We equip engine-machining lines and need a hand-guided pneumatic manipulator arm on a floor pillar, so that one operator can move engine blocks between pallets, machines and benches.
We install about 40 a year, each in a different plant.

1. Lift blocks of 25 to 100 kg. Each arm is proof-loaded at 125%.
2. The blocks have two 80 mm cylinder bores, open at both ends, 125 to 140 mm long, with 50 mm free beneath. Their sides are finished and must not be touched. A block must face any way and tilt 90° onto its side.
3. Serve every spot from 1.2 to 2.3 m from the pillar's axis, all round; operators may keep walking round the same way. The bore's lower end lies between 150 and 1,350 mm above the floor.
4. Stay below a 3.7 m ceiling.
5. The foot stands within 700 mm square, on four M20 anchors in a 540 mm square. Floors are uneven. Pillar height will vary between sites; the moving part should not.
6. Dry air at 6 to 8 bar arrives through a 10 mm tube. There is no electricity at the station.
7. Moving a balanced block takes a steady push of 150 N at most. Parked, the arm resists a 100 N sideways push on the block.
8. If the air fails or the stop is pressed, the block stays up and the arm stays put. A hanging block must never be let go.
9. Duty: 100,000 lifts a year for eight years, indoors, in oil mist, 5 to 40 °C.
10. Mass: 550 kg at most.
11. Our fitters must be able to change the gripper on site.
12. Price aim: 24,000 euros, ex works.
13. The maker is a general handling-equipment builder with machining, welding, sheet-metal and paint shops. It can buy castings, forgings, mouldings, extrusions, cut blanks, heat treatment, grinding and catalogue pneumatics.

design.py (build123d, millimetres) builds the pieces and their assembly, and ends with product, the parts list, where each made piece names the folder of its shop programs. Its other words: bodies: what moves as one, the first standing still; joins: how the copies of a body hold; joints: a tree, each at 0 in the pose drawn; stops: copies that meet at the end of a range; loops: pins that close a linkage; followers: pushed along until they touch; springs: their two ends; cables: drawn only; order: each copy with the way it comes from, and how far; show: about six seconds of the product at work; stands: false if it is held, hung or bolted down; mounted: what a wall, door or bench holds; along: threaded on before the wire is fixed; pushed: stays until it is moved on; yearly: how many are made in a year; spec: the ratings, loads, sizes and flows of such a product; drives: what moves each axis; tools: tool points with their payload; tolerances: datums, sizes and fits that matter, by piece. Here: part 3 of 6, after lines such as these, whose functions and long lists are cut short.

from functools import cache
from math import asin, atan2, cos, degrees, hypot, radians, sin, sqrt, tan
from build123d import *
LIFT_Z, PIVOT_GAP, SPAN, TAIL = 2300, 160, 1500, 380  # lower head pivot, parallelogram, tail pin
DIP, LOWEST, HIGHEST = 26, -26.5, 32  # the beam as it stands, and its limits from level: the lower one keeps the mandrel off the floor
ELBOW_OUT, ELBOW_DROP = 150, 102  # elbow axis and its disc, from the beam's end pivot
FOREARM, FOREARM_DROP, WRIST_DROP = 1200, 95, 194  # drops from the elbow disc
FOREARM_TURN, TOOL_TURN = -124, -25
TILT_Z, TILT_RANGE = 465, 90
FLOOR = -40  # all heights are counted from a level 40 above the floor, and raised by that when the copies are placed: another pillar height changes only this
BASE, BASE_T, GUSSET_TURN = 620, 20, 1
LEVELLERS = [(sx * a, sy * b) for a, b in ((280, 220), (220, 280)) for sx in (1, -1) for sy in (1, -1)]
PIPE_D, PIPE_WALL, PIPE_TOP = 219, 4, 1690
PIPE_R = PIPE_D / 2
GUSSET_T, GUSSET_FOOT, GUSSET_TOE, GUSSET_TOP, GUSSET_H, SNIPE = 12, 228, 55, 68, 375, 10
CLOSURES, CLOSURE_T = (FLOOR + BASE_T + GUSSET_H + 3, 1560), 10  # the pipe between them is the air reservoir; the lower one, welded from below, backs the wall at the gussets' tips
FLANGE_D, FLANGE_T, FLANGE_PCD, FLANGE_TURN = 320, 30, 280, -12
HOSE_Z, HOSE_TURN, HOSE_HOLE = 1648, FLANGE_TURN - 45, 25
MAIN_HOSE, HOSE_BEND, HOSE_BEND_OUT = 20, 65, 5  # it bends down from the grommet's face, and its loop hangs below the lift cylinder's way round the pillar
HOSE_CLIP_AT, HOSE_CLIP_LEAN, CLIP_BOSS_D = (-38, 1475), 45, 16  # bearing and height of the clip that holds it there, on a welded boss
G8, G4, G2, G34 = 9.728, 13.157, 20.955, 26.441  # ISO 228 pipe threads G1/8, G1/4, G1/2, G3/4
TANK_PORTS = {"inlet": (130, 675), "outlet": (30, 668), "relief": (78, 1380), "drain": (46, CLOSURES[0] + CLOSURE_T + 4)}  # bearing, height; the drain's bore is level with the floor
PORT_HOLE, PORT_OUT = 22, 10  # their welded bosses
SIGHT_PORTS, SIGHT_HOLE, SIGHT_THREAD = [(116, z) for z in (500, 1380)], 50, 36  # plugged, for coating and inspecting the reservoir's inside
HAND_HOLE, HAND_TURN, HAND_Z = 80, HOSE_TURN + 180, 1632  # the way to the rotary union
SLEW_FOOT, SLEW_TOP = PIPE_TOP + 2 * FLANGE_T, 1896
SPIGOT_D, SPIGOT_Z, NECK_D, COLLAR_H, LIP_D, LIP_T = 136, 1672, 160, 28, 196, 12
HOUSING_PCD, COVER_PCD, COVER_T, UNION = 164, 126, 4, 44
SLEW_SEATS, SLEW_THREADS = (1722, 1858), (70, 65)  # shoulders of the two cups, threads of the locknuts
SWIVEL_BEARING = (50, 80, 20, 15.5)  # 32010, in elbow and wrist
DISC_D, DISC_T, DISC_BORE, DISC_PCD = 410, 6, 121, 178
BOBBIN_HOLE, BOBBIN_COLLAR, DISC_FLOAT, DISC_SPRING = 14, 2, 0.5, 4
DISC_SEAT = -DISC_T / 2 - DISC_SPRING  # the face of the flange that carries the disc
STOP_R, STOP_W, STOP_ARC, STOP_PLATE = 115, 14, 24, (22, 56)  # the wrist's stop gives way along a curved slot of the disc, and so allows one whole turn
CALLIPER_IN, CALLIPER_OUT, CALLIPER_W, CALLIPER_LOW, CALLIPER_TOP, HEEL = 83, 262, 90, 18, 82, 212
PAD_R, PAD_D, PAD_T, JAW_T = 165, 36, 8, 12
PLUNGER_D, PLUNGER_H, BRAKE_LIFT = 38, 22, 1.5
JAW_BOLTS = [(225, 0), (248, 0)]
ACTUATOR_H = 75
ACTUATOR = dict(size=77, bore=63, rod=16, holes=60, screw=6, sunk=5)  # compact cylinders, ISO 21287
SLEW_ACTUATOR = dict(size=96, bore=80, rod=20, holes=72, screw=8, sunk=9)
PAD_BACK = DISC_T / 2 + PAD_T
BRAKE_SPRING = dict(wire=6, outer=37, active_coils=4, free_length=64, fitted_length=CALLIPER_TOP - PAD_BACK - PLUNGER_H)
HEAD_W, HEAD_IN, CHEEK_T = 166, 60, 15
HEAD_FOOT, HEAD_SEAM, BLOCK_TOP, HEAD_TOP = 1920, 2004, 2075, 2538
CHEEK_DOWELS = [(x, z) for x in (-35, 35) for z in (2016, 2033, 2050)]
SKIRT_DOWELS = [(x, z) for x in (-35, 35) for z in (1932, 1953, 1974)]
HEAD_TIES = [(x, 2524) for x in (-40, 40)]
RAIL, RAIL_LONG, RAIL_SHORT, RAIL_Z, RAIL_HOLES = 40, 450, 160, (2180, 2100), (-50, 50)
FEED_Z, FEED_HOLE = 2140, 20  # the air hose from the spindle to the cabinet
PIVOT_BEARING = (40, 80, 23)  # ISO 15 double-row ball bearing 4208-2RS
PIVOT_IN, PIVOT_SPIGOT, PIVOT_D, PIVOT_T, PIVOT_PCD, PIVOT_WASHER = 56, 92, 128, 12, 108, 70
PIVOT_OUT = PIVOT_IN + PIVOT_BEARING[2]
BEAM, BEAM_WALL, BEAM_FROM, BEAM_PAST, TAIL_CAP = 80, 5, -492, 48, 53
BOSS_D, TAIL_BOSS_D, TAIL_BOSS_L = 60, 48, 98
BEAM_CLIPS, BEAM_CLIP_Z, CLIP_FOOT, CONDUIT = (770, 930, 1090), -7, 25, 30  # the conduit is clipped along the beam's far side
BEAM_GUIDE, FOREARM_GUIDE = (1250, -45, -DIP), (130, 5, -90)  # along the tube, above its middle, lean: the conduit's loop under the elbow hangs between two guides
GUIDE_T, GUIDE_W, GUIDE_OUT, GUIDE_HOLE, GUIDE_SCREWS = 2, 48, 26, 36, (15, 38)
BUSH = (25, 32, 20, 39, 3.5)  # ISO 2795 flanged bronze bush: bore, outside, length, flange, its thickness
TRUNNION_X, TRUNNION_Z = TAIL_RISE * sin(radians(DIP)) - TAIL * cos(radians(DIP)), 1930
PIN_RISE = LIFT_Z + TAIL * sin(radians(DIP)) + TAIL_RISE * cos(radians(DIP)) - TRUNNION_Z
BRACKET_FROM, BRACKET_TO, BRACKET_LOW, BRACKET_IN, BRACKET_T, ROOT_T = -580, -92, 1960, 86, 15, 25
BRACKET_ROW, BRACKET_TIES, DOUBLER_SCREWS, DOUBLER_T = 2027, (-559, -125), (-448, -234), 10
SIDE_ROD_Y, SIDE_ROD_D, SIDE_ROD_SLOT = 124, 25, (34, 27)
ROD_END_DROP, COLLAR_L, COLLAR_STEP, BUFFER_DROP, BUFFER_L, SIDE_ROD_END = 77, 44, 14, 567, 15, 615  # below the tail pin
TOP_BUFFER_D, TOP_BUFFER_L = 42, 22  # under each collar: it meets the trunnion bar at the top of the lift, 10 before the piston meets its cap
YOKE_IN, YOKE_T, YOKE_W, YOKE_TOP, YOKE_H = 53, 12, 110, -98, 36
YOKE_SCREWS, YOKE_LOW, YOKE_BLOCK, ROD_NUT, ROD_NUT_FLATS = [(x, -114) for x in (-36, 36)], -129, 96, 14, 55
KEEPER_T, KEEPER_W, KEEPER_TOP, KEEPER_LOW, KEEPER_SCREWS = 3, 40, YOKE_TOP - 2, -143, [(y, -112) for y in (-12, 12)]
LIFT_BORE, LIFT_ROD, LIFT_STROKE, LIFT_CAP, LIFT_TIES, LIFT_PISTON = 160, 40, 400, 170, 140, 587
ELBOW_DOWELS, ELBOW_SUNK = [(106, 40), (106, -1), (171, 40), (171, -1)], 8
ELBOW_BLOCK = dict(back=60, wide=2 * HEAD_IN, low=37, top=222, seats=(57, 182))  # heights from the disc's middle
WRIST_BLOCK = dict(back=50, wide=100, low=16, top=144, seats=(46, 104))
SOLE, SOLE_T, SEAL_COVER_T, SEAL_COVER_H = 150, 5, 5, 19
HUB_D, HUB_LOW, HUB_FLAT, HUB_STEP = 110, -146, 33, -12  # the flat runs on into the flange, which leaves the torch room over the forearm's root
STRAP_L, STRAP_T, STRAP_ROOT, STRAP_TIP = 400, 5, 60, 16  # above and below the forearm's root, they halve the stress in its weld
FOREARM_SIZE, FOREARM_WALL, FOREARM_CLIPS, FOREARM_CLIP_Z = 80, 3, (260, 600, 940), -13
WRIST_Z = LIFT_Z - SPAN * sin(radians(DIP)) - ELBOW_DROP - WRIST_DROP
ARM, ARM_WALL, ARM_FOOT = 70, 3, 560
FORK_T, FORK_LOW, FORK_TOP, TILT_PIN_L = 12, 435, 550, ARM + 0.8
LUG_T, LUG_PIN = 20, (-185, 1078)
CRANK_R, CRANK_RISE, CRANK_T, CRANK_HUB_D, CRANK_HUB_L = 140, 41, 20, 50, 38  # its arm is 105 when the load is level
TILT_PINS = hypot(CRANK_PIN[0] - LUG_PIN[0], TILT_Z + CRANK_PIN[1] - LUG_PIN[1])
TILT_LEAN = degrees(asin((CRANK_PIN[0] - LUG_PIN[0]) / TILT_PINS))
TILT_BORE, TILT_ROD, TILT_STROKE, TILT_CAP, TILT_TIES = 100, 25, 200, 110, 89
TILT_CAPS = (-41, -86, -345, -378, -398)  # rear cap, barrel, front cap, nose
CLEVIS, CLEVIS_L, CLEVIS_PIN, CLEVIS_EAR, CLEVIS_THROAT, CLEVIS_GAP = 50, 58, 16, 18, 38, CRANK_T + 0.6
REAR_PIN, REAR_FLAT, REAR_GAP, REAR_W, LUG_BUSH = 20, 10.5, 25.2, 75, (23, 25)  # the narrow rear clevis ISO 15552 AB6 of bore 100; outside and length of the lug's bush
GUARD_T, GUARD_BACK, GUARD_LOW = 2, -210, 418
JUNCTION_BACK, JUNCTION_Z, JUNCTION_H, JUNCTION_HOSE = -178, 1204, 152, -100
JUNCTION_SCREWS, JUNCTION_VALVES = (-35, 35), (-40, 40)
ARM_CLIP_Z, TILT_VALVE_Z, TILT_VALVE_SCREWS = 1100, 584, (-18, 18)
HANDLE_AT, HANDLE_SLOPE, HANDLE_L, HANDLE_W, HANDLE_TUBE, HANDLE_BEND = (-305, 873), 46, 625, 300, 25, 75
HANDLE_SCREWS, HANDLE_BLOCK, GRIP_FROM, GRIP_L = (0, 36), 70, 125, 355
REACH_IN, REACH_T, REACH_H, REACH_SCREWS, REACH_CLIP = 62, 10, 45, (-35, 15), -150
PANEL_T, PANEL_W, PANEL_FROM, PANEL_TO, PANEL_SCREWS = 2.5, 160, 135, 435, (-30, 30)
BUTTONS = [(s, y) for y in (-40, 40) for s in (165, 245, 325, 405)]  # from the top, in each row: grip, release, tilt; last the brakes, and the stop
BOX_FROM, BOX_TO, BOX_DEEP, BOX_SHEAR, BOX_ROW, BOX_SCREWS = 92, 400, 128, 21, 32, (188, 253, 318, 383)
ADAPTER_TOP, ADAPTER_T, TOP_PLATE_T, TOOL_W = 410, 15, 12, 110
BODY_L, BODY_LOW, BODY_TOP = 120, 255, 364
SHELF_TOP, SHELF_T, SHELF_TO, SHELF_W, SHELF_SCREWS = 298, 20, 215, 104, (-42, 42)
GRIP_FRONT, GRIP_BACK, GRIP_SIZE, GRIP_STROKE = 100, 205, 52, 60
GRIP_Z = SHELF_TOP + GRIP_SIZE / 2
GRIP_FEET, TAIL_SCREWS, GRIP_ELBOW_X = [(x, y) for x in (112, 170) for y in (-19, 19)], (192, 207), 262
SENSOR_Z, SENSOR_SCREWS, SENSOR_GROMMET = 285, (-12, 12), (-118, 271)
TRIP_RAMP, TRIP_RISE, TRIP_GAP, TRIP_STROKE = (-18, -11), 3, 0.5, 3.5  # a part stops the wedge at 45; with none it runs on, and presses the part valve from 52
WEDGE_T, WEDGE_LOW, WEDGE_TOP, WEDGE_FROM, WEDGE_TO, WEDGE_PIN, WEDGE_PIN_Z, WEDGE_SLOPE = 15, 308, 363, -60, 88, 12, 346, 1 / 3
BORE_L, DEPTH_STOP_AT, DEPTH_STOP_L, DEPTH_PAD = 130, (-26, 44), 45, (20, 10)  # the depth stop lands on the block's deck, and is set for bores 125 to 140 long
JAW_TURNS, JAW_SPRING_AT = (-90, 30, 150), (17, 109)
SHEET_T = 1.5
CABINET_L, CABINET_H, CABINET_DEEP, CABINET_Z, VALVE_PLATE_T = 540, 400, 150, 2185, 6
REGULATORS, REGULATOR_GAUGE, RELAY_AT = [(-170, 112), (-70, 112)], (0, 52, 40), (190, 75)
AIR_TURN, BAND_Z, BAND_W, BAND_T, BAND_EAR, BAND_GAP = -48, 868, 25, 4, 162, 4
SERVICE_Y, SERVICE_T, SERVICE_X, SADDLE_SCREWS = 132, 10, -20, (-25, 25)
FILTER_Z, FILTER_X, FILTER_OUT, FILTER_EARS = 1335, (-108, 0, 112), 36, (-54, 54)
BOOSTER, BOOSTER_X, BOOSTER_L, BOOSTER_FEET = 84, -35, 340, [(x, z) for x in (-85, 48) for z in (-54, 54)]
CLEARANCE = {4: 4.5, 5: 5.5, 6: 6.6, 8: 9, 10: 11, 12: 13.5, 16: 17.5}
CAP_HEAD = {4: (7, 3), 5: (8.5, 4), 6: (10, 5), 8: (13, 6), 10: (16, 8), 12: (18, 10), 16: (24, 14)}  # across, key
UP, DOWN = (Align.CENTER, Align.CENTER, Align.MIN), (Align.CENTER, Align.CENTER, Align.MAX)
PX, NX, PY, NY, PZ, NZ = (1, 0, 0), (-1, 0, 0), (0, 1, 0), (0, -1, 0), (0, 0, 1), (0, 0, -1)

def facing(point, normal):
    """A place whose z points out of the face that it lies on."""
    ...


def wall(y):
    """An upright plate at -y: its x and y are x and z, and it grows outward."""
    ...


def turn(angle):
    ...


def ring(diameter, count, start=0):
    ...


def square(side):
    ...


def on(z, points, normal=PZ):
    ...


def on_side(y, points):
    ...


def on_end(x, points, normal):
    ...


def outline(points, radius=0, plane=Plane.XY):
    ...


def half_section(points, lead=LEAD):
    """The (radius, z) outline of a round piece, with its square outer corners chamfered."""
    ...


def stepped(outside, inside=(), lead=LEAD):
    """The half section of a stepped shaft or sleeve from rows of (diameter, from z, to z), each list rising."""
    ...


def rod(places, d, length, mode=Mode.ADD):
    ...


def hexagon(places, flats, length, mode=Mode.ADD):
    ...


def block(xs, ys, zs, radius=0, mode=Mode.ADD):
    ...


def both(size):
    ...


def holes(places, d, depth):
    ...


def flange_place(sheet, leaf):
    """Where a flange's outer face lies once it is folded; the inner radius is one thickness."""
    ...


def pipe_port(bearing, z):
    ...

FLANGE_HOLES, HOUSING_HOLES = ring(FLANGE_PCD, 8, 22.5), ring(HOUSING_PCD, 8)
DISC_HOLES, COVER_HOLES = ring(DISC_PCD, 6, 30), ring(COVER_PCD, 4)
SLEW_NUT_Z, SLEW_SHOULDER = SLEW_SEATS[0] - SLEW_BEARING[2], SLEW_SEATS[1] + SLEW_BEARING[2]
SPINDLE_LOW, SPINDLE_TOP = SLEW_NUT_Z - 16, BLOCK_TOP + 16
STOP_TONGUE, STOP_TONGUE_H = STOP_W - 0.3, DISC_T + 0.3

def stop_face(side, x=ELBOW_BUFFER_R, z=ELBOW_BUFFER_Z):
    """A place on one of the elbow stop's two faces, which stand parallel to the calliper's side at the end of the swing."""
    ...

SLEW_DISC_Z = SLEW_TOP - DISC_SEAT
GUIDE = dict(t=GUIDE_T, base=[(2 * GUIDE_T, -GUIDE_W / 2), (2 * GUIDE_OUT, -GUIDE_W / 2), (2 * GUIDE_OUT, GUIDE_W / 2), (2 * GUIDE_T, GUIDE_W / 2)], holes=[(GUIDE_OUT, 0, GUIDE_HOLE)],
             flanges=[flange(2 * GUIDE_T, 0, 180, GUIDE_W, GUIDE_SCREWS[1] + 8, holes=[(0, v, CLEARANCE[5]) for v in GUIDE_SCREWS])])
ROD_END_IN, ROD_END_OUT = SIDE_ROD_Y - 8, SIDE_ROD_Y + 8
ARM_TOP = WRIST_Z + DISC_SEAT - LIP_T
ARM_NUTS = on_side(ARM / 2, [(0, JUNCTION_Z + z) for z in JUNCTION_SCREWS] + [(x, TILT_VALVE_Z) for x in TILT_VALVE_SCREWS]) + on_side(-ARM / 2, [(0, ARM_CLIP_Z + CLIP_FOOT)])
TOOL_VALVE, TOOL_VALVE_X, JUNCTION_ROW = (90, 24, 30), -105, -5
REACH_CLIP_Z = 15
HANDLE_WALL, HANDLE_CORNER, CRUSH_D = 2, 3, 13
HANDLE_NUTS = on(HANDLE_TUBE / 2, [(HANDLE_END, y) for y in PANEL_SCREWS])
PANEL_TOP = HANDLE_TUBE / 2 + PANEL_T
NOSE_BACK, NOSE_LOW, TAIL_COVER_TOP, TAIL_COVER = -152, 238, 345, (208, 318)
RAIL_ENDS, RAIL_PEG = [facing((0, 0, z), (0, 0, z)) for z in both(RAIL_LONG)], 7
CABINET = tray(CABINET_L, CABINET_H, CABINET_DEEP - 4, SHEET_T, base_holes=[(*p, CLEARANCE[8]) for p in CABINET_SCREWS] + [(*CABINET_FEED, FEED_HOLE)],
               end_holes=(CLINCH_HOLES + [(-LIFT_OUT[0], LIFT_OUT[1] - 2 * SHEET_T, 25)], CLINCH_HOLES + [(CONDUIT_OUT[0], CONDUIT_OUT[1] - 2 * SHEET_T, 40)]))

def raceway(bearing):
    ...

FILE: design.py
def make_cone(bearing):
    """The inner ring, its rollers and their cage as one solid"""
    (small, large), r, (width, cup) = raceway(bearing), bearing[0] / 2, bearing[2:]
    with BuildPart() as part:
        revolve(half_section([(r, 0), (r + 5, 0), (small - 0.04 + (large - small) * 2 / cup, 2), (large - 0.04, cup), (r + 8, width), (r, width)], 1), Axis.Z)
    return part.part


def make_outer_ring():
    """The outer ring, its balls and two seals as one solid"""
    _, outside, width = PIVOT_BEARING
    with BuildPart() as part:
        revolve(half_section([(outside / 2, 0), (outside / 2, width), (34, width), (34, width - 1), (26.04, width - 1), (26.04, width - 5), (24.04, width / 2), (26.04, 5), (26.04, 1), (34, 1), (34, 0)], 0.7), Axis.Z)
    return part.part


def make_inner_ring():
    bore, _, width = PIVOT_BEARING
    with BuildPart() as part:
        revolve(half_section([(bore / 2, 0), (26, 0), (26, 5), (24, width / 2), (26, width - 5), (26, width), (bore / 2, width)], 0.7), Axis.Z)
    return part.part


def make_seal(shaft, bore, width):
    r, big = shaft / 2, bore / 2
    with BuildPart() as part:
        revolve(half_section([(big, 0), (big, width), (r + 2, width), (r, 3), (r, 2), (r + 3, 2), (r + 4, width - 2), (big - 2, width - 2), (big - 2, 0)], 0), Axis.Z)
    return part.part


def make_locknut(d, outside, high):
    with BuildPart() as part:
        revolve(stepped([(outside - 9, 0, 1.5), (outside, 1.5, high)], [(d, 0, high)], lead=0), Axis.Z)
        with PolarLocations(outside / 2, 4):
            Box(6, 7, high, align=UP, mode=Mode.SUBTRACT)
    return part.part


def make_bush():
    bore, outside, length, collar, thick = BUSH
    with BuildPart() as part:
        revolve(stepped([(outside, thick - length, 0), (collar, 0, thick)], [(bore, thick - length, thick)], lead=0.4), Axis.Z)
    return part.part


def make_rod_end():
    """ISO 12240-4 rod end SI 20, female M20x1.5."""
    with BuildPart() as part:
        rod([wall(-8)], 56, 16)
        revolve(stepped([(35, -ROD_END_DROP, -66), (29, -66, -34), (15, -24, -20)], lead=0), Axis.Z)
        holes([wall(8)], 20, 16)
        holes([facing((0, 0, -ROD_END_DROP), NZ)], 20, 36)
    return part.part


# ================================================================ bought: cylinders
def tie_rod_case(bore, cap, ties, rod_d, top, bottom, thick):
    """Two square caps, the barrel and four tie rods; top and bottom are the ends of the bore."""
    block(both(cap), both(cap), (top, top + thick[0]), cap / 11)
    block(both(cap), both(cap), (bottom - thick[1], bottom), cap / 11)
    rod([Pos(0, 0, bottom)], bore + 7, top - bottom)
    rod(on(bottom, square(ties)), rod_d, top - bottom)
    holes([Pos(0, 0, top)], bore, top - bottom)


def piston(bore, z, high):
    """With two lip seals and a guide ring between them."""
    body, seal = bore - 3, bore - 0.08
    rows = [(body, 0, 2), (seal, 2, 6), (body, 6, 9), (seal, 9, high - 9), (body, high - 9, high - 6), (seal, high - 6, high - 2), (body, high - 2, high)]
    revolve(stepped([(d, z + a, z + b) for d, a, b in rows], lead=0), Axis.Z)


LIFT_TOP, LIFT_PISTON_H, LIFT_PORT_Z, LIFT_NOSE = -23, 20, -10, 17
LIFT_FLOOR = LIFT_TOP - LIFT_STROKE - LIFT_PISTON_H
LIFT_PORTS = [facing((-LIFT_CAP / 2, 0, z), NX) for z in (LIFT_PORT_Z, LIFT_FLOOR - 12.5)]


def make_lift_barrel():
    """z = 0 on the trunnions of its top cap."""
    with BuildPart() as part:
        tie_rod_case(LIFT_BORE, LIFT_CAP, LIFT_TIES, 15, LIFT_TOP, LIFT_FLOOR, (38, 25))
        hexagon(on(LIFT_FLOOR - 25, square(LIFT_TIES), NZ), 22, 14)
        rod([Pos()], 65, LIFT_NOSE)
        for side in (turn(0), turn(180)):
            rod([side * wall(40)], BUSH[0] - 0.05, BRACKET_IN - 21)
        holes([Pos(0, 0, LIFT_NOSE)], LIFT_ROD + 0.08, LIFT_NOSE - LIFT_TOP)
        holes(LIFT_PORTS, G2, 16)
        holes(LIFT_PORTS, 14, 40)
        holes([Pos(-52, 0, LIFT_PORT_Z), Pos(-52, 0, LIFT_FLOOR)], 12, 15)
    return part.part


LIFT_THREAD = (YOKE_TOP - YOKE_H - ROD_NUT, YOKE_TOP - 2)


def make_lift_rod():
    """z = 0 at the tail pin."""
    with BuildPart() as part:
        piston(LIFT_BORE, -LIFT_PISTON - LIFT_PISTON_H, LIFT_PISTON_H)
        revolve(stepped([(LIFT_ROD, -LIFT_PISTON, LIFT_THREAD[0]), (36, *LIFT_THREAD)], lead=0), Axis.Z)
    return part.part


TILT_PORTS = [facing((-TILT_CAP / 2, 0, z), NX) for z in (TILT_CAPS[1] + 22, TILT_CAPS[2] - 16)]


def make_tilt_barrel():
    """z = 0 on the pin of its rear clevis."""
    rear, top, bottom, front, nose = TILT_CAPS
    with BuildPart() as part:
        block(both(2 * REAR_PIN), both(REAR_W), (rear, REAR_PIN), 2)
        block(both(2 * REAR_PIN), both(REAR_GAP), (-CLEVIS_THROAT, REAR_PIN), mode=Mode.SUBTRACT)
        holes([wall(REAR_W / 2)], REAR_PIN, REAR_W)
        block(both(REAR_PIN), (-REAR_W / 2 - 4, -REAR_W / 2), (-REAR_PIN, -REAR_FLAT - 0.1))
        tie_rod_case(TILT_BORE, TILT_CAP, TILT_TIES, 18, top, bottom, (rear - top, bottom - front))
        hexagon(on(rear, square(TILT_TIES)) + on(front, square(TILT_TIES), NZ), 16, 7)
        rod([Pos(0, 0, nose)], 55, front - nose)
        for low, high in ((top, rear - 10), (front, bottom - 6)):  # the caps are waisted between their tie rods, and each has a cushion screw
            for ys in ((-TILT_CAP / 2, 4 - TILT_CAP / 2), (TILT_CAP / 2 - 4, TILT_CAP / 2)):
                block(both(58), ys, (low, high), mode=Mode.SUBTRACT)
            screw = Pos(-14, 0, (low + high) / 2) * wall(TILT_CAP / 2 - 4)
            rod([screw], 14, 4)
            hexagon([screw * Pos(0, 0, 4)], 4, -3, mode=Mode.SUBTRACT)
        holes([Pos(0, 0, bottom)], TILT_ROD + 0.08, bottom - nose)
        holes(TILT_PORTS, G2, 14)
        holes(TILT_PORTS, 10, 28)
        holes([Pos(-32, 0, top + 22), Pos(-32, 0, bottom)], 9, 22)
    return part.part


TILT_THREAD = (CLEVIS_L - 20, CLEVIS_L + 22)


def make_tilt_rod():
    """z = 0 on the crank pin."""
    z = TILT_PINS + TILT_CAPS[2] + TILT_STROKE - 1
    with BuildPart() as part:
        piston(TILT_BORE, z, TILT_CAPS[1] - TILT_CAPS[2] - TILT_STROKE)
        revolve(stepped([(20, *TILT_THREAD), (TILT_ROD, TILT_THREAD[1], z)], lead=0), Axis.Z)
    return part.part


GRIP_PORT = facing((GRIP_BACK, 0, GRIP_Z), PX)


def make_grip_barrel():
    with BuildPart() as part:
        extrude(outline([(y, GRIP_Z + z) for y, z in [(-26, -26), (26, -26), (26, 26), (-26, 26)]], 5, Plane.YZ.offset(GRIP_FRONT)), GRIP_BACK - GRIP_FRONT, dir=PX)
        for x in (GRIP_FRONT + 16, GRIP_BACK - 14):
            block((x, x + 1.5), both(GRIP_SIZE), (GRIP_Z + 24.5, GRIP_Z + 26), mode=Mode.SUBTRACT)
        holes([facing((GRIP_BACK - 12, 0, GRIP_Z), PX)], 40, GRIP_STROKE + 21)
        holes([facing((GRIP_FRONT, 0, GRIP_Z), NX)], 12.06, 20)
        holes([GRIP_PORT], G4, 12)
        holes(on(SHELF_TOP, GRIP_FEET, NZ), 6, 12)
        rod([facing((GRIP_FRONT + 8, GRIP_SIZE / 2, GRIP_Z), PY)], 10, 12)
    return part.part


def make_grip_rod():
    """Along z, from the wedge's end."""
    z = GRIP_BACK - 12.5 - 20 - WEDGE_TO
    with BuildPart() as part:
        piston(40, z, 20)
        revolve(stepped([(10, -10, 0), (12, 0, z)], lead=0), Axis.Z)
    return part.part


def brake_vent(actuator):
    return facing((actuator["size"] / 2, 0, 42), PX)


def make_brake_barrel(actuator):
    size, bore, rod_d, pitch, screw, sunk = actuator.values()
    with BuildPart() as part:
        block(both(size), both(size), (0, ACTUATOR_H), 7)
        holes([Pos(0, 0, 52 + BRAKE_LIFT)], bore, 24 + 5)  # of its stroke of 5, what the lift leaves is for the pads' wear
        holes([Pos(0, 0, 25)], rod_d + 0.06, 25)
        holes(on(ACTUATOR_H, square(pitch)), CLEARANCE[screw], ACTUATOR_H)
        holes(on(ACTUATOR_H, square(pitch)), CAP_HEAD[screw][0] + 0.6, sunk)
        holes([Pos(0, 0, ACTUATOR_H)], bore - 3, 3)
        rod([facing((0, size / 2, 18), PY)], 11, 14)
        vent = [brake_vent(actuator)]
        holes(vent, 52, 1)
        rod([vent[0] * Pos(0, 0, -1)], 44, 1)
        holes(vent, G4, 6)
    return part.part


def make_brake_rod(actuator):
    """z = 0 on the plunger."""
    z = BRAKE_SPRING["fitted_length"] + 28
    with BuildPart() as part:
        piston(actuator["bore"], z, 24)
        revolve(stepped([(10, -14, 0), (actuator["rod"], 0, z)], lead=0), Axis.Z)
    return part.part


# ================================================================ bought: valves and fittings
PILOT_PORT = facing((0, -21, 18), NY)  # of a piloted check valve


def make_fitting(thread, length, flats, rise, outlet=0, tube=0, shut=False, pilot=False):
    """A straight fitting, or an elbow whose outlet leads along +x from the height rise; a cock, safety valve or silencer is drawn shut."""
    with BuildPart() as part:
        rod([Pos(0, 0, -length)], thread, length)
        hexagon([Pos()], flats, 8)
        rod([Pos()], flats - 3, rise + (tube / 2 + 2 if outlet else 0))
        if outlet:
            rod([facing((0, 0, rise), PX)], tube + 3, outlet)
            rod([facing((outlet / 2, 0, rise), PX)], tube + 6, outlet / 2)
        holes([Pos(0, 0, rise + (tube / 2 if outlet else 0) - (tube + 4 if shut else 0))], 0.6 * thread, rise + length + tube)
        if outlet and not shut:
            holes([facing((outlet, 0, rise), PX)], tube - 2, outlet)
            holes([facing((outlet, 0, rise), PX)], tube, outlet / 3)
        if pilot:
            rod([PILOT_PORT * Pos(0, 0, -12)], 9, 12)
    return part.part


FITTINGS = {  # thread, its length, across flats, rise, outlet, tube
    "Tank elbow": (G4, 10, 21, 20, 28, 12), "Booster elbow": (G4, 10, 21, 20, 28, 10), "Hose elbow": (G4, 10, 24, 22, 36, 18),
    "Relief valve": (G4, 10, 22, 55, 0, 0, True), "Drain cock": (G4, 10, 19, 22, 24, 8, True),
    "Union fitting": (G2, 9, 28, 26), "Spindle elbow": (G34, 14, 32, FEED_Z - SPINDLE_TOP, 30, 12),
    "Lift elbow": (G2, 12, 26, 88, 62, 18), "Lift silencer": (G2, 12, 24, 58, 0, 0, True), "Brake silencer": (G4, 5, 24, 9, 0, 0, True),
    "Upper tilt regulator": (G2, 11, 25, 78, 26, 8, False, True), "Lower tilt regulator": (G2, 11, 25, 40, 22, 8, False, True),
    "Filter elbow": (G2, 10, 27, 34, 46, 20), "Booster fitting": (G4, 8, 28, 52), "Blue elbow": (G4, 8, 22, 30, 20, 12),
}


def make_lift_nipple():
    with BuildPart() as part:
        revolve(stepped([(G2, -12, 54)], [(12, -12, 54)], lead=0), Axis.Z)
        hexagon([Pos(), Pos(0, 0, 30)], 27, 12)
        holes([Pos(0, 0, 54)], 12, 66)
    return part.part


def make_lift_check():
    with BuildPart() as part:
        hexagon([Pos()], 36, 78)
        holes([Pos(0, 0, 78), facing((0, 0, 0), NZ)], G2, 15)
        holes([Pos(0, 0, 78)], 12, 78)
    return part.part


UNION_PORT = facing((UNION / 2, 0, HOSE_Z), PX)


def make_union_rotor():
    z = SPINDLE_LOW
    with BuildPart() as part:
        revolve(stepped([(20, z - 30, z - 22), (26, z - 22, z - 14), (20, z - 14, z - 7), (34, z - 7, z), (G34, z, z + 15)], [(12, z - 30, z + 15)], lead=0), Axis.Z)
    return part.part


def make_union_body():
    z = SPINDLE_LOW
    with BuildPart() as part:
        block(both(UNION), both(UNION), (z - 62, z - 7.5), 3)
        revolve(stepped([(20.06, z - 45, z - 22.03), (26.06, z - 22.03, z - 13.97), (20.06, z - 13.97, z)], lead=0), Axis.Z, mode=Mode.SUBTRACT)
        holes([UNION_PORT], G2, 10)
        holes([UNION_PORT], 10, 20)
    return part.part


def port_x(length, count, k):
    return (length - 40) * (k / (count - 1) - 0.5)


def make_valve(size, tubes, end_pilots=False):
    """An air valve on two M4 screws, with a fitting on top for each of its tubes."""
    length, width, high = size
    with BuildPart() as part:
        block(both(length - 26), both(width), (0, high), 2)
        block(both(length), both(width - 4), (0, 20), 2)
        for k, tube in enumerate(tubes):
            rod([Pos(port_x(length, len(tubes), k), 0, high)], tube + 5, 10)
        if end_pilots:
            rod([facing((x, 0, 10), (x, 0, 0)) for x in both(length)], 8, 6)
        holes(on(20, [(x, 0) for x in both(length - 14)]), CLEARANCE[4], 20)
    return part.part


def make_regulator():
    with BuildPart() as part:
        block(both(84), both(30), (0, 20), 3)
        block(both(52), both(52), (0, 52), 5)
        revolve(stepped([(44, 52, 78), (10, 78, 92), (34, 92, 112)], lead=2), Axis.Z)
        rod(on_side(-26, [(x, 36) for x in both(28)]), 12, 10)
        block(both(20), (20, REGULATOR_GAUGE[1] + 10), (20, REGULATOR_GAUGE[2]), 2)
        holes([Pos(*REGULATOR_GAUGE)], G8, 9)
        holes(on(20, [(x, 0) for x in both(70)]), CLEARANCE[4], 20)
    return part.part


def make_relay():
    with BuildPart() as part:
        block(both(30), both(114), (0, 20), 3)
        revolve(stepped([(64, 0, 40), (82, 40, 56)], lead=2), Axis.Z)
        rod(on(56, [(0, y) for y in (-26, 0, 26)]), 15, 10)
        holes(on(20, [(0, y) for y in both(100)]), CLEARANCE[4], 20)
    return part.part


SHUTTLE_IN, SHUTTLE_OUT = {"open": -40, "shut": 40}, {"signal": -40, "open": 28, "shut": 46}


def make_grip_shuttle():
    """Sets the jaws' speeds, and signals when the gripping pressure is reached."""
    with BuildPart() as part:
        block((-48, 56), both(38), (0, 34), 3)
        rod([facing((x, 19, 20), PY) for x in SHUTTLE_OUT.values()] + [facing((x, -19, 20), NY) for x in SHUTTLE_IN.values()], 16, 22)
        rod([facing((56, 0, 25), PX)], 13, 26)
        holes(on(34, [(x, 0) for x in TILT_VALVE_SCREWS]), CLEARANCE[5], 34)
    return part.part


def make_grip_check():
    """Along z from the cylinder's rear port."""
    with BuildPart() as part:
        rod([Pos(0, 0, -9)], G4, 15)
        block(both(30), both(28), (6, 78), 2)
        holes([facing((-15, 0, GRIP_ELBOW_X - GRIP_BACK), NX)], G4, 10)
        rod([facing((0, 14, 30), PY)], 10, 10)
    return part.part


PART_PORTS = [(x, SENSOR_GROMMET[1] - SENSOR_Z) for x in both(12)]
PART_TIP = facing((0, WEDGE_LOW + TRIP_RISE - TRIP_GAP - SENSOR_Z, 10), PY)


def make_part_valve():
    with BuildPart() as part:
        block(both(36), (-23, 15), (0, 20), 2)
        rod(on(20, PART_PORTS), 9, 8)
        holes([PART_TIP], 8.06, 16)
        holes([PART_TIP * Pos(0, 0, -16)], 11.06, 8 + TRIP_STROKE)
        holes(on(20, [(x, 0) for x in SENSOR_SCREWS]), CLEARANCE[4], 20)
    return part.part


def make_part_plunger():
    """z = 0 at its tip."""
    with BuildPart() as part:
        revolve(stepped([(11, -24, -16), (8, -16, 0)], lead=0), Axis.Z)
        fillet(part.edges().sort_by(Axis.Z)[-1], 3.5)
    return part.part


def make_button():
    with BuildPart() as part:
        revolve(stepped([(22, -16, 0), (31, 0, 8), (20, 8, 12), (40, 12, 17), (30, 22, 22)], lead=0), Axis.Z)
    return part.part


def make_stop_button():
    """It stays in until it is turned by its rib."""
    with BuildPart() as part:
        add(make_button())
        block(both(28), both(7), (22, 28), 2)
    return part.part


def make_button_valve():
    with BuildPart() as part:
        block(both(42), both(32), (0, 48), 2)
        rod(on(48, [(x, 0) for x in both(20)]), 10, 10)
        holes([facing((0, 0, 0), NZ)], 22, 18)
    return part.part


KNOB_STEM = 12


def make_filter_group():
    """Filter-regulator, shut-off valve and the head of the mist separator, on their common air way."""
    first, valve, last = FILTER_X
    with BuildPart() as part:
        block((first - 36, first + 36), both(68), (-32, 36), 6)
        block((valve - 32, valve + 32), both(56), (-30, 28), 5)
        block((last - 46, last + 46), both(68), (-36, 24), 5)
        block((first, last), both(40), both(40))
        for x in FILTER_EARS:
            block((x - 7, x + 7), (-30, FILTER_OUT), (-26, 24))
            block((x - 7, x + 7), (FILTER_OUT - 6, FILTER_OUT), (24, 42))
        holes([facing((x, FILTER_OUT - 6, 32), NY) for x in FILTER_EARS], CLEARANCE[6], 6)
        for x, d, z, high in ((first, 70, -48, 16), (first, 68, -146, 98), (first, 50, 36, 20), (valve, 26, -84, 54), (last, 66, -72, 36)):
            rod([Pos(x, 0, z)], d, high)
        rod(on(-140, [(last + x, y) for x, y in ring(62, 4, 45)]), 9, 70)
        rod([Pos(last, 0, -146)], 70, 6)
        holes([Pos(last, 0, -72)], 46.5, 74)
        holes([facing((last, 0, -72), NZ)], 42, 12)
        rod([Pos(first, 0, 56), Pos(valve, 0, 28), facing((first, 0, -146), NZ)], KNOB_STEM, 15)
        holes([facing((first - 36, 0, 0), NX), facing((last + 46, 0, 0), PX)], G2, 12)
        holes([facing((first - 36, 0, 0), NX)], 14, last - first + 82)
        holes([facing((first, -34, 0), NY), facing((valve, -28, 0), NY)], G8, 9)
    return part.part


def make_knob(d, high):
    with BuildPart() as part:
        Cylinder(d / 2, high, align=UP)
        chamfer(part.edges().sort_by(Axis.Z)[-1], 3)
        with PolarLocations(d / 2 + 1, 8):
            Cylinder(2.5, high, align=UP, mode=Mode.SUBTRACT)
        holes([facing((0, 0, 0), NZ)], KNOB_STEM, 16)
    return part.part


def make_separator_bowl():
    with BuildPart() as part:
        revolve(half_section([(0, -108), (10, -106), (19, -96), (23, -80), (23, 0), (21, 0), (21, 11), (0, 11)], 0), Axis.Z)
    return part.part


def make_gauge():
    with BuildPart() as part:
        revolve(stepped([(G8, -8, 0), (14, 0, 10), (50, 10, 38)], lead=0), Axis.Z)
        holes([Pos(0, 0, 38)], 45, 3)
    return part.part


def make_dial():
    with BuildPart() as part:
        Cylinder(22.5, 2, align=UP)
        with PolarLocations(18, 11, -45, 297):
            with Locations((0, 0, 1.6)):
                Box(5, 1, 0.4, align=UP, mode=Mode.SUBTRACT)
        block((-4, 15), both(1.6), (2, 2.8))
    return part.part


BOOSTER_OUT = 10 + BOOSTER / 2
BOOSTER_PORTS = [Pos(-2, 0, BOOSTER / 2), Pos(68, 0, BOOSTER / 2), Pos(-45, 0, BOOSTER / 2), facing((-20, 0, -BOOSTER / 2), NZ)]
BOOSTER_KNOB = facing((-62, -BOOSTER / 2, 22), NY)
BOOSTER_GAUGES = on_side(-BOOSTER / 2, [(-92, -20), (-38, -20)])


def make_booster():
    h, (start, end) = BOOSTER / 2, (BOOSTER_X + x for x in both(BOOSTER_L))
    with BuildPart() as part:
        extrude(outline([(-h, -h), (h, -h), (h, h), (-h, h)], 14, Plane.YZ.offset(start)), BOOSTER_L, dir=PX)
        for x in (start, end - 14):
            extrude(outline([(-h - 2, -h - 2), (h + 2, -h - 2), (h + 2, h + 2), (-h - 2, h + 2)], 20, Plane.YZ.offset(x)), 14, dir=PX)
        block((-112, -8), both(BOOSTER), both(BOOSTER), 3)
        hexagon(on_end(end, square(52), PX) + on_end(start, square(52), NX), 11, 5)
        for x in {x for x, _ in BOOSTER_FEET}:
            block((x - 12, x + 12), (h - 2, BOOSTER_OUT), both(128))
        holes([facing((x, h - 2, z), NY) for x, z in BOOSTER_FEET], CLEARANCE[6], 12)
        rod([BOOSTER_KNOB], KNOB_STEM, 15)
        holes(BOOSTER_PORTS, G4, 10)
        holes(BOOSTER_GAUGES, G8, 9)
    return part.part


def make_gland(thread, bore, high):
    with BuildPart() as part:
        revolve(stepped([(thread, -10, 0), (thread + 2, 0, high)], [(bore, -10, high)], lead=0), Axis.Z)
        hexagon([Pos()], thread + 6, 6)
        holes([Pos(0, 0, high)], bore, high)
    return part.part


def make_grommet(hole, bore, wall_t):
    """Drawn without the lip that springs out behind the wall"""
    with BuildPart() as part:
        revolve(stepped([(hole, -wall_t - 2, 0), (hole + 9, 0, 5)], [(bore, -wall_t - 2, 5)], lead=0), Axis.Z)
    return part.part


CLIP_RISE, HOSE_CLIP_RISE = CONDUIT / 2 + 3, MAIN_HOSE / 2 + 3


def p_clip(d, rise, play):
    """On its screw; the conduit or hose runs along x."""
    with BuildPart() as part:
        block(both(12), (-7, CLIP_FOOT), (0, 3))
        hoop = facing((6, CLIP_FOOT, rise + 0.1), PX)
        rod([hoop * Pos(0, 0, -12)], d + 6, 12)
        holes([hoop], d + play, 12)
        holes([Pos(0, 0, 3)], CLEARANCE[5], 3)
    return part.part


def make_conduit_clip():
    return p_clip(CONDUIT, CLIP_RISE, 0.2)


def make_hose_clip():
    """Its rubber lining grips the hose, so that the loop's slack can't creep up."""
    return p_clip(MAIN_HOSE, HOSE_CLIP_RISE, 0)


def make_grip_sleeve():
    with BuildPart() as part:
        with BuildSketch():
            Circle(19)
            RectangleRounded(0.97 * HANDLE_TUBE, 0.97 * HANDLE_TUBE, HANDLE_CORNER, mode=Mode.SUBTRACT)
        extrude(amount=GRIP_L)
    return part.part


def make_tube_plug():
    with BuildPart() as part:
        block(both(HANDLE_TUBE), both(HANDLE_TUBE), (0, 5), HANDLE_CORNER)
        ribs = both(HANDLE_TUBE - 2 * HANDLE_WALL + 0.08)
        block(ribs, ribs, (-10, 0), HANDLE_CORNER - HANDLE_WALL)
    return part.part


def make_rail_cap():
    with BuildPart() as part:
        block(both(RAIL), both(RAIL), (0, 3), 2)
        rod([Pos(0, 0, -10)], RAIL_PEG + 0.08, 10)
    return part.part


def make_tie_mount():
    with BuildPart() as part:
        block(both(20), both(20), (0, 1.5), 2)
        block(both(11), both(11), (1.5, 5), 1)
        block(both(5), both(11), (1.5, 3.5), mode=Mode.SUBTRACT)
    return part.part


def stud_buffer(d, high):
    with BuildPart() as part:
        revolve(stepped([(6, -10, 0), (d, 0, high)], lead=0), Axis.Z)
    return part.part


def make_bumper():
    return stud_buffer(20, TILT_Z - ADAPTER_TOP + ADAPTER_T - ARM / 2)


def make_depth_stop():
    """z = 0 on the block's deck."""
    d, high = DEPTH_PAD
    with BuildPart() as part:
        revolve(stepped([(d, 0, high), (8, high, high + DEPTH_STOP_L)]), Axis.Z)
    return part.part


def make_brake_pad():
    with BuildPart() as part:
        Cylinder(PAD_D / 2, PAD_T, align=UP)
    return part.part


# ================================================================ where every copy sits
RAISED = Pos(0, 0, -FLOOR)  # puts the floor at z = 0
FAR, FLIP = turn(180), Rot(180, 0, 0)
SIDES = (turn(0), FAR)
TOP = turn(FLANGE_TURN)
BEAM_AT = Pos(0, 0, LIFT_Z) * Rot(0, DIP, 0)
LINK_AT = Pos(0, 0, PIVOT_GAP) * BEAM_AT
ELBOW_AT = Pos((BEAM_AT * Pos(SPAN, 0, 0)).position)
ELBOW_DISC = ELBOW_AT * Pos(ELBOW_OUT, 0, -ELBOW_DROP)
FORE_AT = ELBOW_DISC * turn(FOREARM_TURN)
WRIST_AT = FORE_AT * Pos(FOREARM, 0, -WRIST_DROP)
TOOL = Pos(WRIST_AT.position.X, WRIST_AT.position.Y, 0) * turn(TOOL_TURN)
WRIST_DISC, TILT_AT = TOOL * Pos(0, 0, WRIST_Z) * turn(-90), TOOL * Pos(0, 0, TILT_Z)
BARREL, YOKE = Pos(TRUNNION_X, 0, TRUNNION_Z), Pos(TRUNNION_X, 0, TRUNNION_Z + PIN_RISE)
TILT_BARREL = TOOL * Pos(LUG_PIN[0], 0, LUG_PIN[1]) * Rot(0, -TILT_LEAN, 0)
TILT_CLEVIS = TILT_BARREL * Pos(0, 0, -TILT_PINS)
REACH_AT = TOOL * Pos(0, 0, HANDLE_AT[1])
HANDLE = REACH_AT * Pos(HANDLE_AT[0], 0, 0) * FAR * Rot(0, HANDLE_SLOPE, 0)
CAB = Pos(0, 0, CABINET_Z) * FAR * wall(HEAD_IN + CHEEK_T + RAIL)
PLATE = CAB * Pos(0, 0, SHEET_T + VALVE_PLATE_T)
LID_AT = CAB * Pos(0, 0, CABINET_DEEP) * FLIP
JUNCTION = TOOL * Pos(0, 0, JUNCTION_Z)
JUNCTION_FLOOR = JUNCTION * wall(-ARM / 2)
AIR, BAND = turn(AIR_TURN), TOP * Pos(0, 0, BAND_Z)
FILTER = AIR * Pos(0, -SERVICE_Y - SERVICE_T - FILTER_OUT, FILTER_Z)
BOOSTER_AT = AIR * Pos(0, -SERVICE_Y - SERVICE_T - BOOSTER_OUT, BAND_Z)
PIVOTS = [Pos(0, 0, LIFT_Z), Pos(0, 0, LIFT_Z + PIVOT_GAP), ELBOW_AT, ELBOW_AT * Pos(0, 0, PIVOT_GAP)]
DISCS = [TOP * Pos(0, 0, SLEW_DISC_Z), FORE_AT, WRIST_DISC]

BRAKES = [Pos(0, 0, SLEW_DISC_Z), ELBOW_DISC, WRIST_AT]
SOLE_AT = ELBOW_DISC * Pos(0, 0, ELBOW_BLOCK["low"] - SOLE_T)
BLOCKS = [(ELBOW_DISC, ELBOW_BLOCK), (WRIST_AT, WRIST_BLOCK)]
SIDE_RODS = [YOKE * side * Pos(0, -SIDE_ROD_Y, 0) for side in SIDES]
BARS = [Pos(TRUNNION_X, 0, BRACKET_LOW) * side * Pos(0, -BRACKET_IN, 0) for side in SIDES]
JAWS = [TOOL * turn(a) for a in JAW_TURNS]
BASE_AT = Pos(0, 0, FLOOR) * turn(GUSSET_TURN + 45)
CHEEK_OUT, REACH_OUT = HEAD_IN + CHEEK_T, REACH_IN + REACH_T
DOUBLER_X = sum(DOUBLER_SCREWS) / 2
UNION_AT, LIFT_PORT = turn(HOSE_TURN), BARREL * Pos(-LIFT_CAP / 2, 0, LIFT_PORT_Z) * Rot(0, -90, 0)
GRIP_CHECK = TOOL * Pos(GRIP_BACK, 0, GRIP_Z) * Rot(0, 90, 0)
SHUTTLE = TOOL * Pos(0, ARM / 2, TILT_VALVE_Z) * Rot(-90, 0, 0)
PART_VALVE = TOOL * Pos(0, 0, SENSOR_Z) * turn(-90) * wall(BODY_L / 2)
CABINET_ENDS = [CAB * flange_place(CABINET, leaf) for leaf in CABINET["flanges"][:2]]
GLANDS = [end * Pos(*leaf["holes"][2][:2]) for end, leaf in zip(CABINET_ENDS, CABINET["flanges"])]
CLIPS = ([FORE_AT * Pos(x, FOREARM_SIZE / 2, FOREARM_CLIP_Z - FOREARM_DROP) * FAR * wall(0) for x in FOREARM_CLIPS]
         + [TOOL * Pos(0, 0, ARM_CLIP_Z + CLIP_FOOT) * wall(ARM / 2) * FAR, REACH_AT * Pos(REACH_CLIP, 0, REACH_CLIP_Z) * wall(REACH_OUT) * FAR]
         + [BEAM_AT * Pos(x, BEAM / 2, BEAM_CLIP_Z) * FAR * wall(0) for x in BEAM_CLIPS])
HOSE_CLIP = pipe_port(*HOSE_CLIP_AT) * Pos(0, 0, PORT_OUT) * FAR * turn(HOSE_CLIP_LEAN)
GUIDES = [tube * Pos(x, side / 2, z) * Rot(0, lean, 0) * turn(90) for tube, side, (x, z, lean) in ((BEAM_AT, BEAM, BEAM_GUIDE), (FORE_AT * Pos(0, 0, -FOREARM_DROP), FOREARM_SIZE, FOREARM_GUIDE))]
GAUGES = [FILTER * facing((FILTER_X[0], -34, 0), NY), FILTER * facing((FILTER_X[1], -28, 0), NY), *(BOOSTER_AT * p for p in BOOSTER_GAUGES),
          *(PLATE * Pos(*p) * Pos(*REGULATOR_GAUGE) for p in REGULATORS)]
BOBBIN_Z, TANK = DISC_T / 2 + DISC_FLOAT, {name: pipe_port(*port) * Pos(0, 0, PORT_OUT) for name, port in TANK_PORTS.items()}
WRIST_STOP, SIGHTS = WRIST_DISC * Pos(-STOP_R, 0, DISC_T / 2), [pipe_port(*port) for port in SIGHT_PORTS]
BUFFERS = [place * Pos(0, 0, -BUFFER_DROP) * FLIP for place in SIDE_RODS]
BUTTON_HEADS = {"Red button": [0, 1, 2, 5], "Grey button": [4, 6], "Brake button": [3], "Stop button": [7]}
BUTTON_VALVES = [HANDLE * Pos(s, y, PANEL_TOP - PANEL_T) * FLIP for s, y in BUTTONS]
TOOL_VALVES = [JUNCTION_FLOOR * Pos(TOOL_VALVE_X, y) for y in JUNCTION_VALVES]
ACTUATORS = [brake * Pos(PAD_R, 0, CALLIPER_TOP) for brake in BRAKES]
PLUNGER_TOPS = [brake * Pos(PAD_R, 0, PAD_BACK + PLUNGER_H) for brake in BRAKES]
ACTUATOR_SIZES = [SLEW_ACTUATOR, ACTUATOR, ACTUATOR]


def within(frames, places):
    return [frame * place for frame in frames for place in places]


def either_side(frame, y, points):
    """Places on the near face and on the far one."""
    return within([frame], on_side(-y, points) + on_side(y, points))


def stack(y):
    return [pivot * side * wall(y) for pivot in PIVOTS for side in SIDES]


def sheet_screws(frame, sheet, leaves, count=4):
    """The outer mouths of the screw holes in some of a sheet's flanges."""
    return [frame * flange_place(sheet, leaf) * Pos(u, v) * FLIP for leaf in (sheet["flanges"][k] for k in leaves) for u, v, _ in leaf["holes"][:count]]


def sheet_nuts(frame, sheet, leaves):
    """The inner mouths of those holes."""
    return [place * FLIP * Pos(0, 0, sheet["t"]) for place in sheet_screws(frame, sheet, leaves)]


def back_to_back(frame, shoulders):
    return [frame * Pos(0, 0, shoulders[0]) * FLIP, frame * Pos(0, 0, shoulders[1])]


SWIVEL_BEARINGS = [place for frame, sizes in BLOCKS for place in back_to_back(frame, sizes["seats"])]
BOX_AT, NOSE_AT = HANDLE * Pos(0, 0, -BOX_DEEP), TOOL * Pos(NOSE_BACK, 0, 0) * Location(Plane.YZ)
VALVE_COVER_AT, COVER_AT = TOOL * Pos(0, 0, TAIL_COVER_TOP) * FLIP, JUNCTION * FAR * wall(-ARM / 2)
JUNCTION_AT, PANEL_AT = JUNCTION_FLOOR * Pos(0, 0, -PANEL_T), HANDLE * Pos(0, 0, PANEL_TOP) * FLIP
GUIDE_SCREWS_AT = [place for guide in GUIDES for place in sheet_nuts(guide, GUIDE, [0])]
KEEPER_AT = YOKE * Pos(-YOKE_BLOCK / 2 - KEEPER_T, 0, 0) * Location(Plane.YZ)
REAR_PIN_AT, CLEVIS_PIN_AT = TILT_BARREL * FAR * wall(-REAR_W / 2), TILT_CLEVIS * FAR * wall(-CLEVIS / 2)

AT = {
    "Base plate": [BASE_AT], "Pillar": [Pos()], "Closure": [Pos(0, 0, z) for z in CLOSURES],
    "Sight boss": SIGHTS, "Sight plug": within(SIGHTS, [Pos(0, 0, PORT_OUT)]), "Clip boss": [pipe_port(*HOSE_CLIP_AT)], "Hose clip": [HOSE_CLIP],
    "Gusset": [turn(GUSSET_TURN + a) * Pos(PIPE_R, 0, FLOOR + BASE_T) * wall(-GUSSET_T / 2) for a in range(0, 360, 90)],
    "Rib": [TOP * turn(a) * Pos(PIPE_R, 0, PIPE_TOP) * wall(-GUSSET_T / 2) for a in range(0, 360, 90)],
    "Pillar flange": [TOP * Pos(0, 0, PIPE_TOP)], "Slew flange": [TOP * Pos(0, 0, SLEW_FOOT) * FLIP],
    "Leveller nut": within([BASE_AT], on(BASE_T, LEVELLERS)), "Flange washer": within([TOP], on(SLEW_FOOT, FLANGE_HOLES)),
    "Port boss": [pipe_port(*port) for port in TANK_PORTS.values()], "Tank elbow": [TANK["outlet"] * turn(-90)],
    "Hose elbow": [TANK["inlet"] * turn(90), BOOSTER_AT * Pos(BOOSTER_PORTS[3].position) * FLIP * turn(200)],
    "Relief valve": [TANK["relief"]], "Drain cock": [TANK["drain"] * turn(90)], "Hand cover": [turn(HAND_TURN) * Pos(0, 0, HAND_Z)], "Pillar grommet": [pipe_port(HOSE_TURN, HOSE_Z)],
    "Slew housing": [TOP], "Slew spindle": [Pos()], "Slew cover": [TOP * Pos(0, 0, SPIGOT_Z - COVER_T)],
    "Slew cup": back_to_back(Pos(), SLEW_SEATS), "Slew cone": back_to_back(Pos(), SLEW_SEATS), "Slew seal": [Pos(0, 0, SLEW_TOP - 10)],
    "Slew locknut": [Pos(0, 0, SLEW_NUT_Z) * FLIP], "Head locknut": [Pos(0, 0, BLOCK_TOP)],
    "Union rotor": [Pos()], "Union body": [UNION_AT], "Union fitting": [UNION_AT * UNION_PORT], "Spindle elbow": [Pos(0, 0, SPINDLE_TOP) * turn(90)],

    "Brake disc": within(DISCS, [Pos(0, 0, -DISC_T / 2)]), "Disc nut": within(DISCS, on(DISC_SEAT - LIP_T, DISC_HOLES, NZ)),
    "Disc bobbin": within(DISCS, on(BOBBIN_Z, DISC_HOLES)), "Disc spring": within(DISCS, on(DISC_SEAT, DISC_HOLES)),
    "Stop slide": [WRIST_STOP * FLIP], "Stop washer": [WRIST_STOP * FLIP * Pos(0, 0, STOP_TONGUE_H)], "Stop nut": [WRIST_STOP * FLIP * Pos(0, 0, STOP_TONGUE_H + 2)],
    "Elbow stop": [FORE_AT * Pos(0, 0, DISC_T / 2)], "Elbow buffer": [FORE_AT * stop_face(side) for side in (-1, 1)],
    "Slew calliper": BRAKES[:1], "Calliper": BRAKES[1:], "Brake packer": BRAKES[1:], "Brake jaw": within(BRAKES, [Pos(0, 0, -PAD_BACK - JAW_T)]),
    "Jaw nut": within(BRAKES, on(-PAD_BACK - JAW_T, JAW_BOLTS, NZ)), "Plunger": within(BRAKES, [Pos(PAD_R, 0, PAD_BACK)]),
    "Moving pad": within(BRAKES, [Pos(PAD_R, 0, DISC_T / 2)]), "Fixed pad": within(BRAKES, [Pos(PAD_R, 0, -PAD_BACK)]),
    "Slew brake spring": PLUNGER_TOPS[:1], "Slew brake rod": PLUNGER_TOPS[:1], "Slew brake barrel": ACTUATORS[:1],
    "Brake spring": PLUNGER_TOPS[1:], "Brake rod": PLUNGER_TOPS[1:], "Brake barrel": ACTUATORS[1:],
    "Brake silencer": [place * brake_vent(sizes) for place, sizes in zip(ACTUATORS, ACTUATOR_SIZES)],

    "Head block": [Pos()], "Head cheek": [wall(HEAD_IN)], "Far head cheek": [FAR * wall(HEAD_IN)], "Head skirt": [side * wall(HEAD_IN) for side in SIDES],
    "Head dowel": either_side(Pos(), CHEEK_OUT - 26, CHEEK_DOWELS + SKIRT_DOWELS), "Head tie": [Pos(x, 0, z) * wall(0) for x, z in HEAD_TIES],
    "Bracket root": [turn(-90) * wall(HEAD_W / 2)], "Bracket plate": [wall(BRACKET_IN)], "Far bracket plate": [FAR * wall(BRACKET_IN)],
    "Bracket tie": [Pos(x, 0, BRACKET_ROW) * wall(0) for x in BRACKET_TIES],
    "Doubler": [Pos(DOUBLER_X, 0, BRACKET_ROW) * side * wall(BRACKET_IN - DOUBLER_T) for side in SIDES],
    "Trunnion bar": BARS, "Trunnion bush": [BARREL * side * wall(BRACKET_IN) for side in SIDES],
    "Lift barrel": [BARREL], "Lift rod": [YOKE], "Lift rod nut": [YOKE * Pos(0, 0, LIFT_THREAD[0]) * turn(30)], "Nut keeper": [KEEPER_AT],
    "Lift nipple": [LIFT_PORT], "Lift check valve": [LIFT_PORT * Pos(0, 0, 42)], "Lift elbow": [LIFT_PORT * Pos(0, 0, 120) * FAR], "Lift silencer": [BARREL * LIFT_PORTS[1]],
    "Yoke block": [YOKE], "Yoke plate": [YOKE * side * wall(YOKE_IN) for side in SIDES], "Tail pin": [YOKE * wall(0)],
    "Yoke spacer": [YOKE * side * wall(0) for side in SIDES], "Rod end": SIDE_RODS, "Rod end washer": [YOKE * side * wall(ROD_END_OUT) for side in SIDES],
    "Side rod": SIDE_RODS, "Stop collar": within(SIDE_RODS, [Pos(0, 0, -ROD_END_DROP - COLLAR_L)]),
    "Top buffer": within(SIDE_RODS, [Pos(0, 0, -ROD_END_DROP - COLLAR_L - TOP_BUFFER_L)]),
    "Buffer washer": within(BUFFERS, [Pos(), Pos(0, 0, 3 + BUFFER_L)]), "Lift buffer": within(BUFFERS, [Pos(0, 0, 3)]), "Buffer nut": within(BUFFERS, [Pos(0, 0, 6 + BUFFER_L)]),

    "Pivot shim": stack(CHEEK_OUT), "Pivot housing": stack(PIVOT_IN), "Pivot outer ring": stack(PIVOT_IN), "Pivot inner ring": stack(PIVOT_IN), "Pivot washer": stack(PIVOT_OUT),
    "Pivot pin": [pivot * wall(0) for pivot in PIVOTS], "Link spacer": within(PIVOTS[1::2], [side * wall(0) for side in SIDES]),
    "Beam": [BEAM_AT], "Beam boss": [pivot * wall(0) for pivot in PIVOTS[::2]], "Tail boss": [YOKE * wall(0)],
    "Tail bush": [YOKE * side * wall(TAIL_BOSS_L / 2) for side in SIDES], "Tail cap": [BEAM_AT * Pos(BEAM_FROM, 0, 0) * wall(0)],
    "Link": [LINK_AT * Rot(0, 90, 0)], "Head eye": [LINK_AT * Rot(0, 90, 0)], "Elbow eye": [LINK_AT * Pos(SPAN, 0, 0) * Rot(0, -90, 0)],

    "Elbow cheek": [ELBOW_AT * wall(HEAD_IN)], "Far elbow cheek": [ELBOW_AT * FAR * wall(HEAD_IN)], "Elbow block": [ELBOW_DISC],
    "Elbow dowel": either_side(ELBOW_AT, CHEEK_OUT - 26, ELBOW_DOWELS), "Swivel cup": SWIVEL_BEARINGS, "Swivel cone": SWIVEL_BEARINGS,
    "Elbow sole": [SOLE_AT], "Seal cover": [SOLE_AT * FLIP],
    "Swivel seal": [SOLE_AT * FLIP * Pos(0, 0, SEAL_COVER_H - 10), WRIST_AT * Pos(0, 0, WRIST_BLOCK["low"] + 8) * FLIP],
    "Swivel locknut": [frame * Pos(0, 0, sizes["seats"][1] + SWIVEL_BEARING[2]) for frame, sizes in BLOCKS] + [FORE_AT * Pos(0, 0, HUB_LOW) * FLIP],
    "Swivel cap": [frame * Pos(0, 0, sizes["top"]) for frame, sizes in BLOCKS],
    "Elbow spindle": [FORE_AT], "Elbow hub": [FORE_AT], "Hub flange": [FORE_AT * Pos(0, 0, DISC_SEAT - LIP_T)],
    "Forearm strap": [FORE_AT * Pos(HUB_FLAT, 0, z - FOREARM_DROP) for z in (FOREARM_SIZE / 2, -FOREARM_SIZE / 2 - STRAP_T)],
    "Forearm": [FORE_AT * Pos(0, 0, -FOREARM_DROP)], "Wrist block": [WRIST_AT], "Wrist spindle": [WRIST_DISC], "Conduit clip": CLIPS,
    "Rivet nut": CLIPS[:3] + within([TOOL], ARM_NUTS) + within([HANDLE], HANDLE_NUTS) + CLIPS[5:] + within(GUIDE_SCREWS_AT, [Pos(0, 0, -GUIDE_T)]),
    "Conduit guide": GUIDES, "Guide grommet": within(GUIDES, [Pos(GUIDE_OUT, 0) * FLIP]),

    "Arm flange": [WRIST_DISC * Pos(0, 0, ARM_TOP - WRIST_Z)], "Drop arm": [TOOL], "Arm foot": [TOOL * Pos(0, 0, FORK_TOP)],
    "Fork plate": [TOOL * wall(y) for y in (ARM / 2 - FORK_T, -ARM / 2)], "Lug pad": [TOOL * turn(-90) * wall(ARM / 2)], "Cylinder lug": [TOOL * wall(-LUG_T / 2)],
    "Lug bush": [TILT_BARREL * wall(-LUG_BUSH[1] / 2)], "Clevis bush": [TILT_CLEVIS * wall(-CRANK_T / 2)],
    "Crank": [TILT_AT * wall(-CRANK_T / 2)], "Crank hub": [TILT_AT * wall(0)], "Crank bush": [TILT_AT * side * wall(CRANK_HUB_L / 2) for side in SIDES],
    "Tilt pin": [TILT_AT * wall(0)], "Tilt washer": [TILT_AT * side * wall(TILT_PIN_L / 2) for side in SIDES],
    "Tilt barrel": [TILT_BARREL], "Tilt rod": [TILT_CLEVIS], "Clevis": [TILT_CLEVIS], "Clevis nut": [TILT_CLEVIS * Pos(0, 0, CLEVIS_L)],
    "Clevis pin": [CLEVIS_PIN_AT], "Clevis clip": [CLEVIS_PIN_AT * Pos(0, 0, CLEVIS + 0.25) * FAR],
    "Rear pin": [REAR_PIN_AT], "Rear clip": [REAR_PIN_AT * Pos(0, 0, REAR_W + 0.25) * FAR],
    "Upper tilt regulator": [TILT_BARREL * Pos(TILT_PORTS[0].position) * Rot(0, -90, 0) * FAR], "Lower tilt regulator": [TILT_BARREL * Pos(TILT_PORTS[1].position) * Rot(0, -90, 0) * turn(90)],
    "Tilt guard": [TOOL * FAR * wall(-ARM / 2 - GUARD_T)], "Rear guard": [TOOL * wall(-ARM / 2 - GUARD_T)],
    "Junction base": [JUNCTION_AT], "Junction cover": [COVER_AT], "Junction grommet": [JUNCTION * Pos(JUNCTION_HOSE, 0, 0) * wall(ARM / 2)],
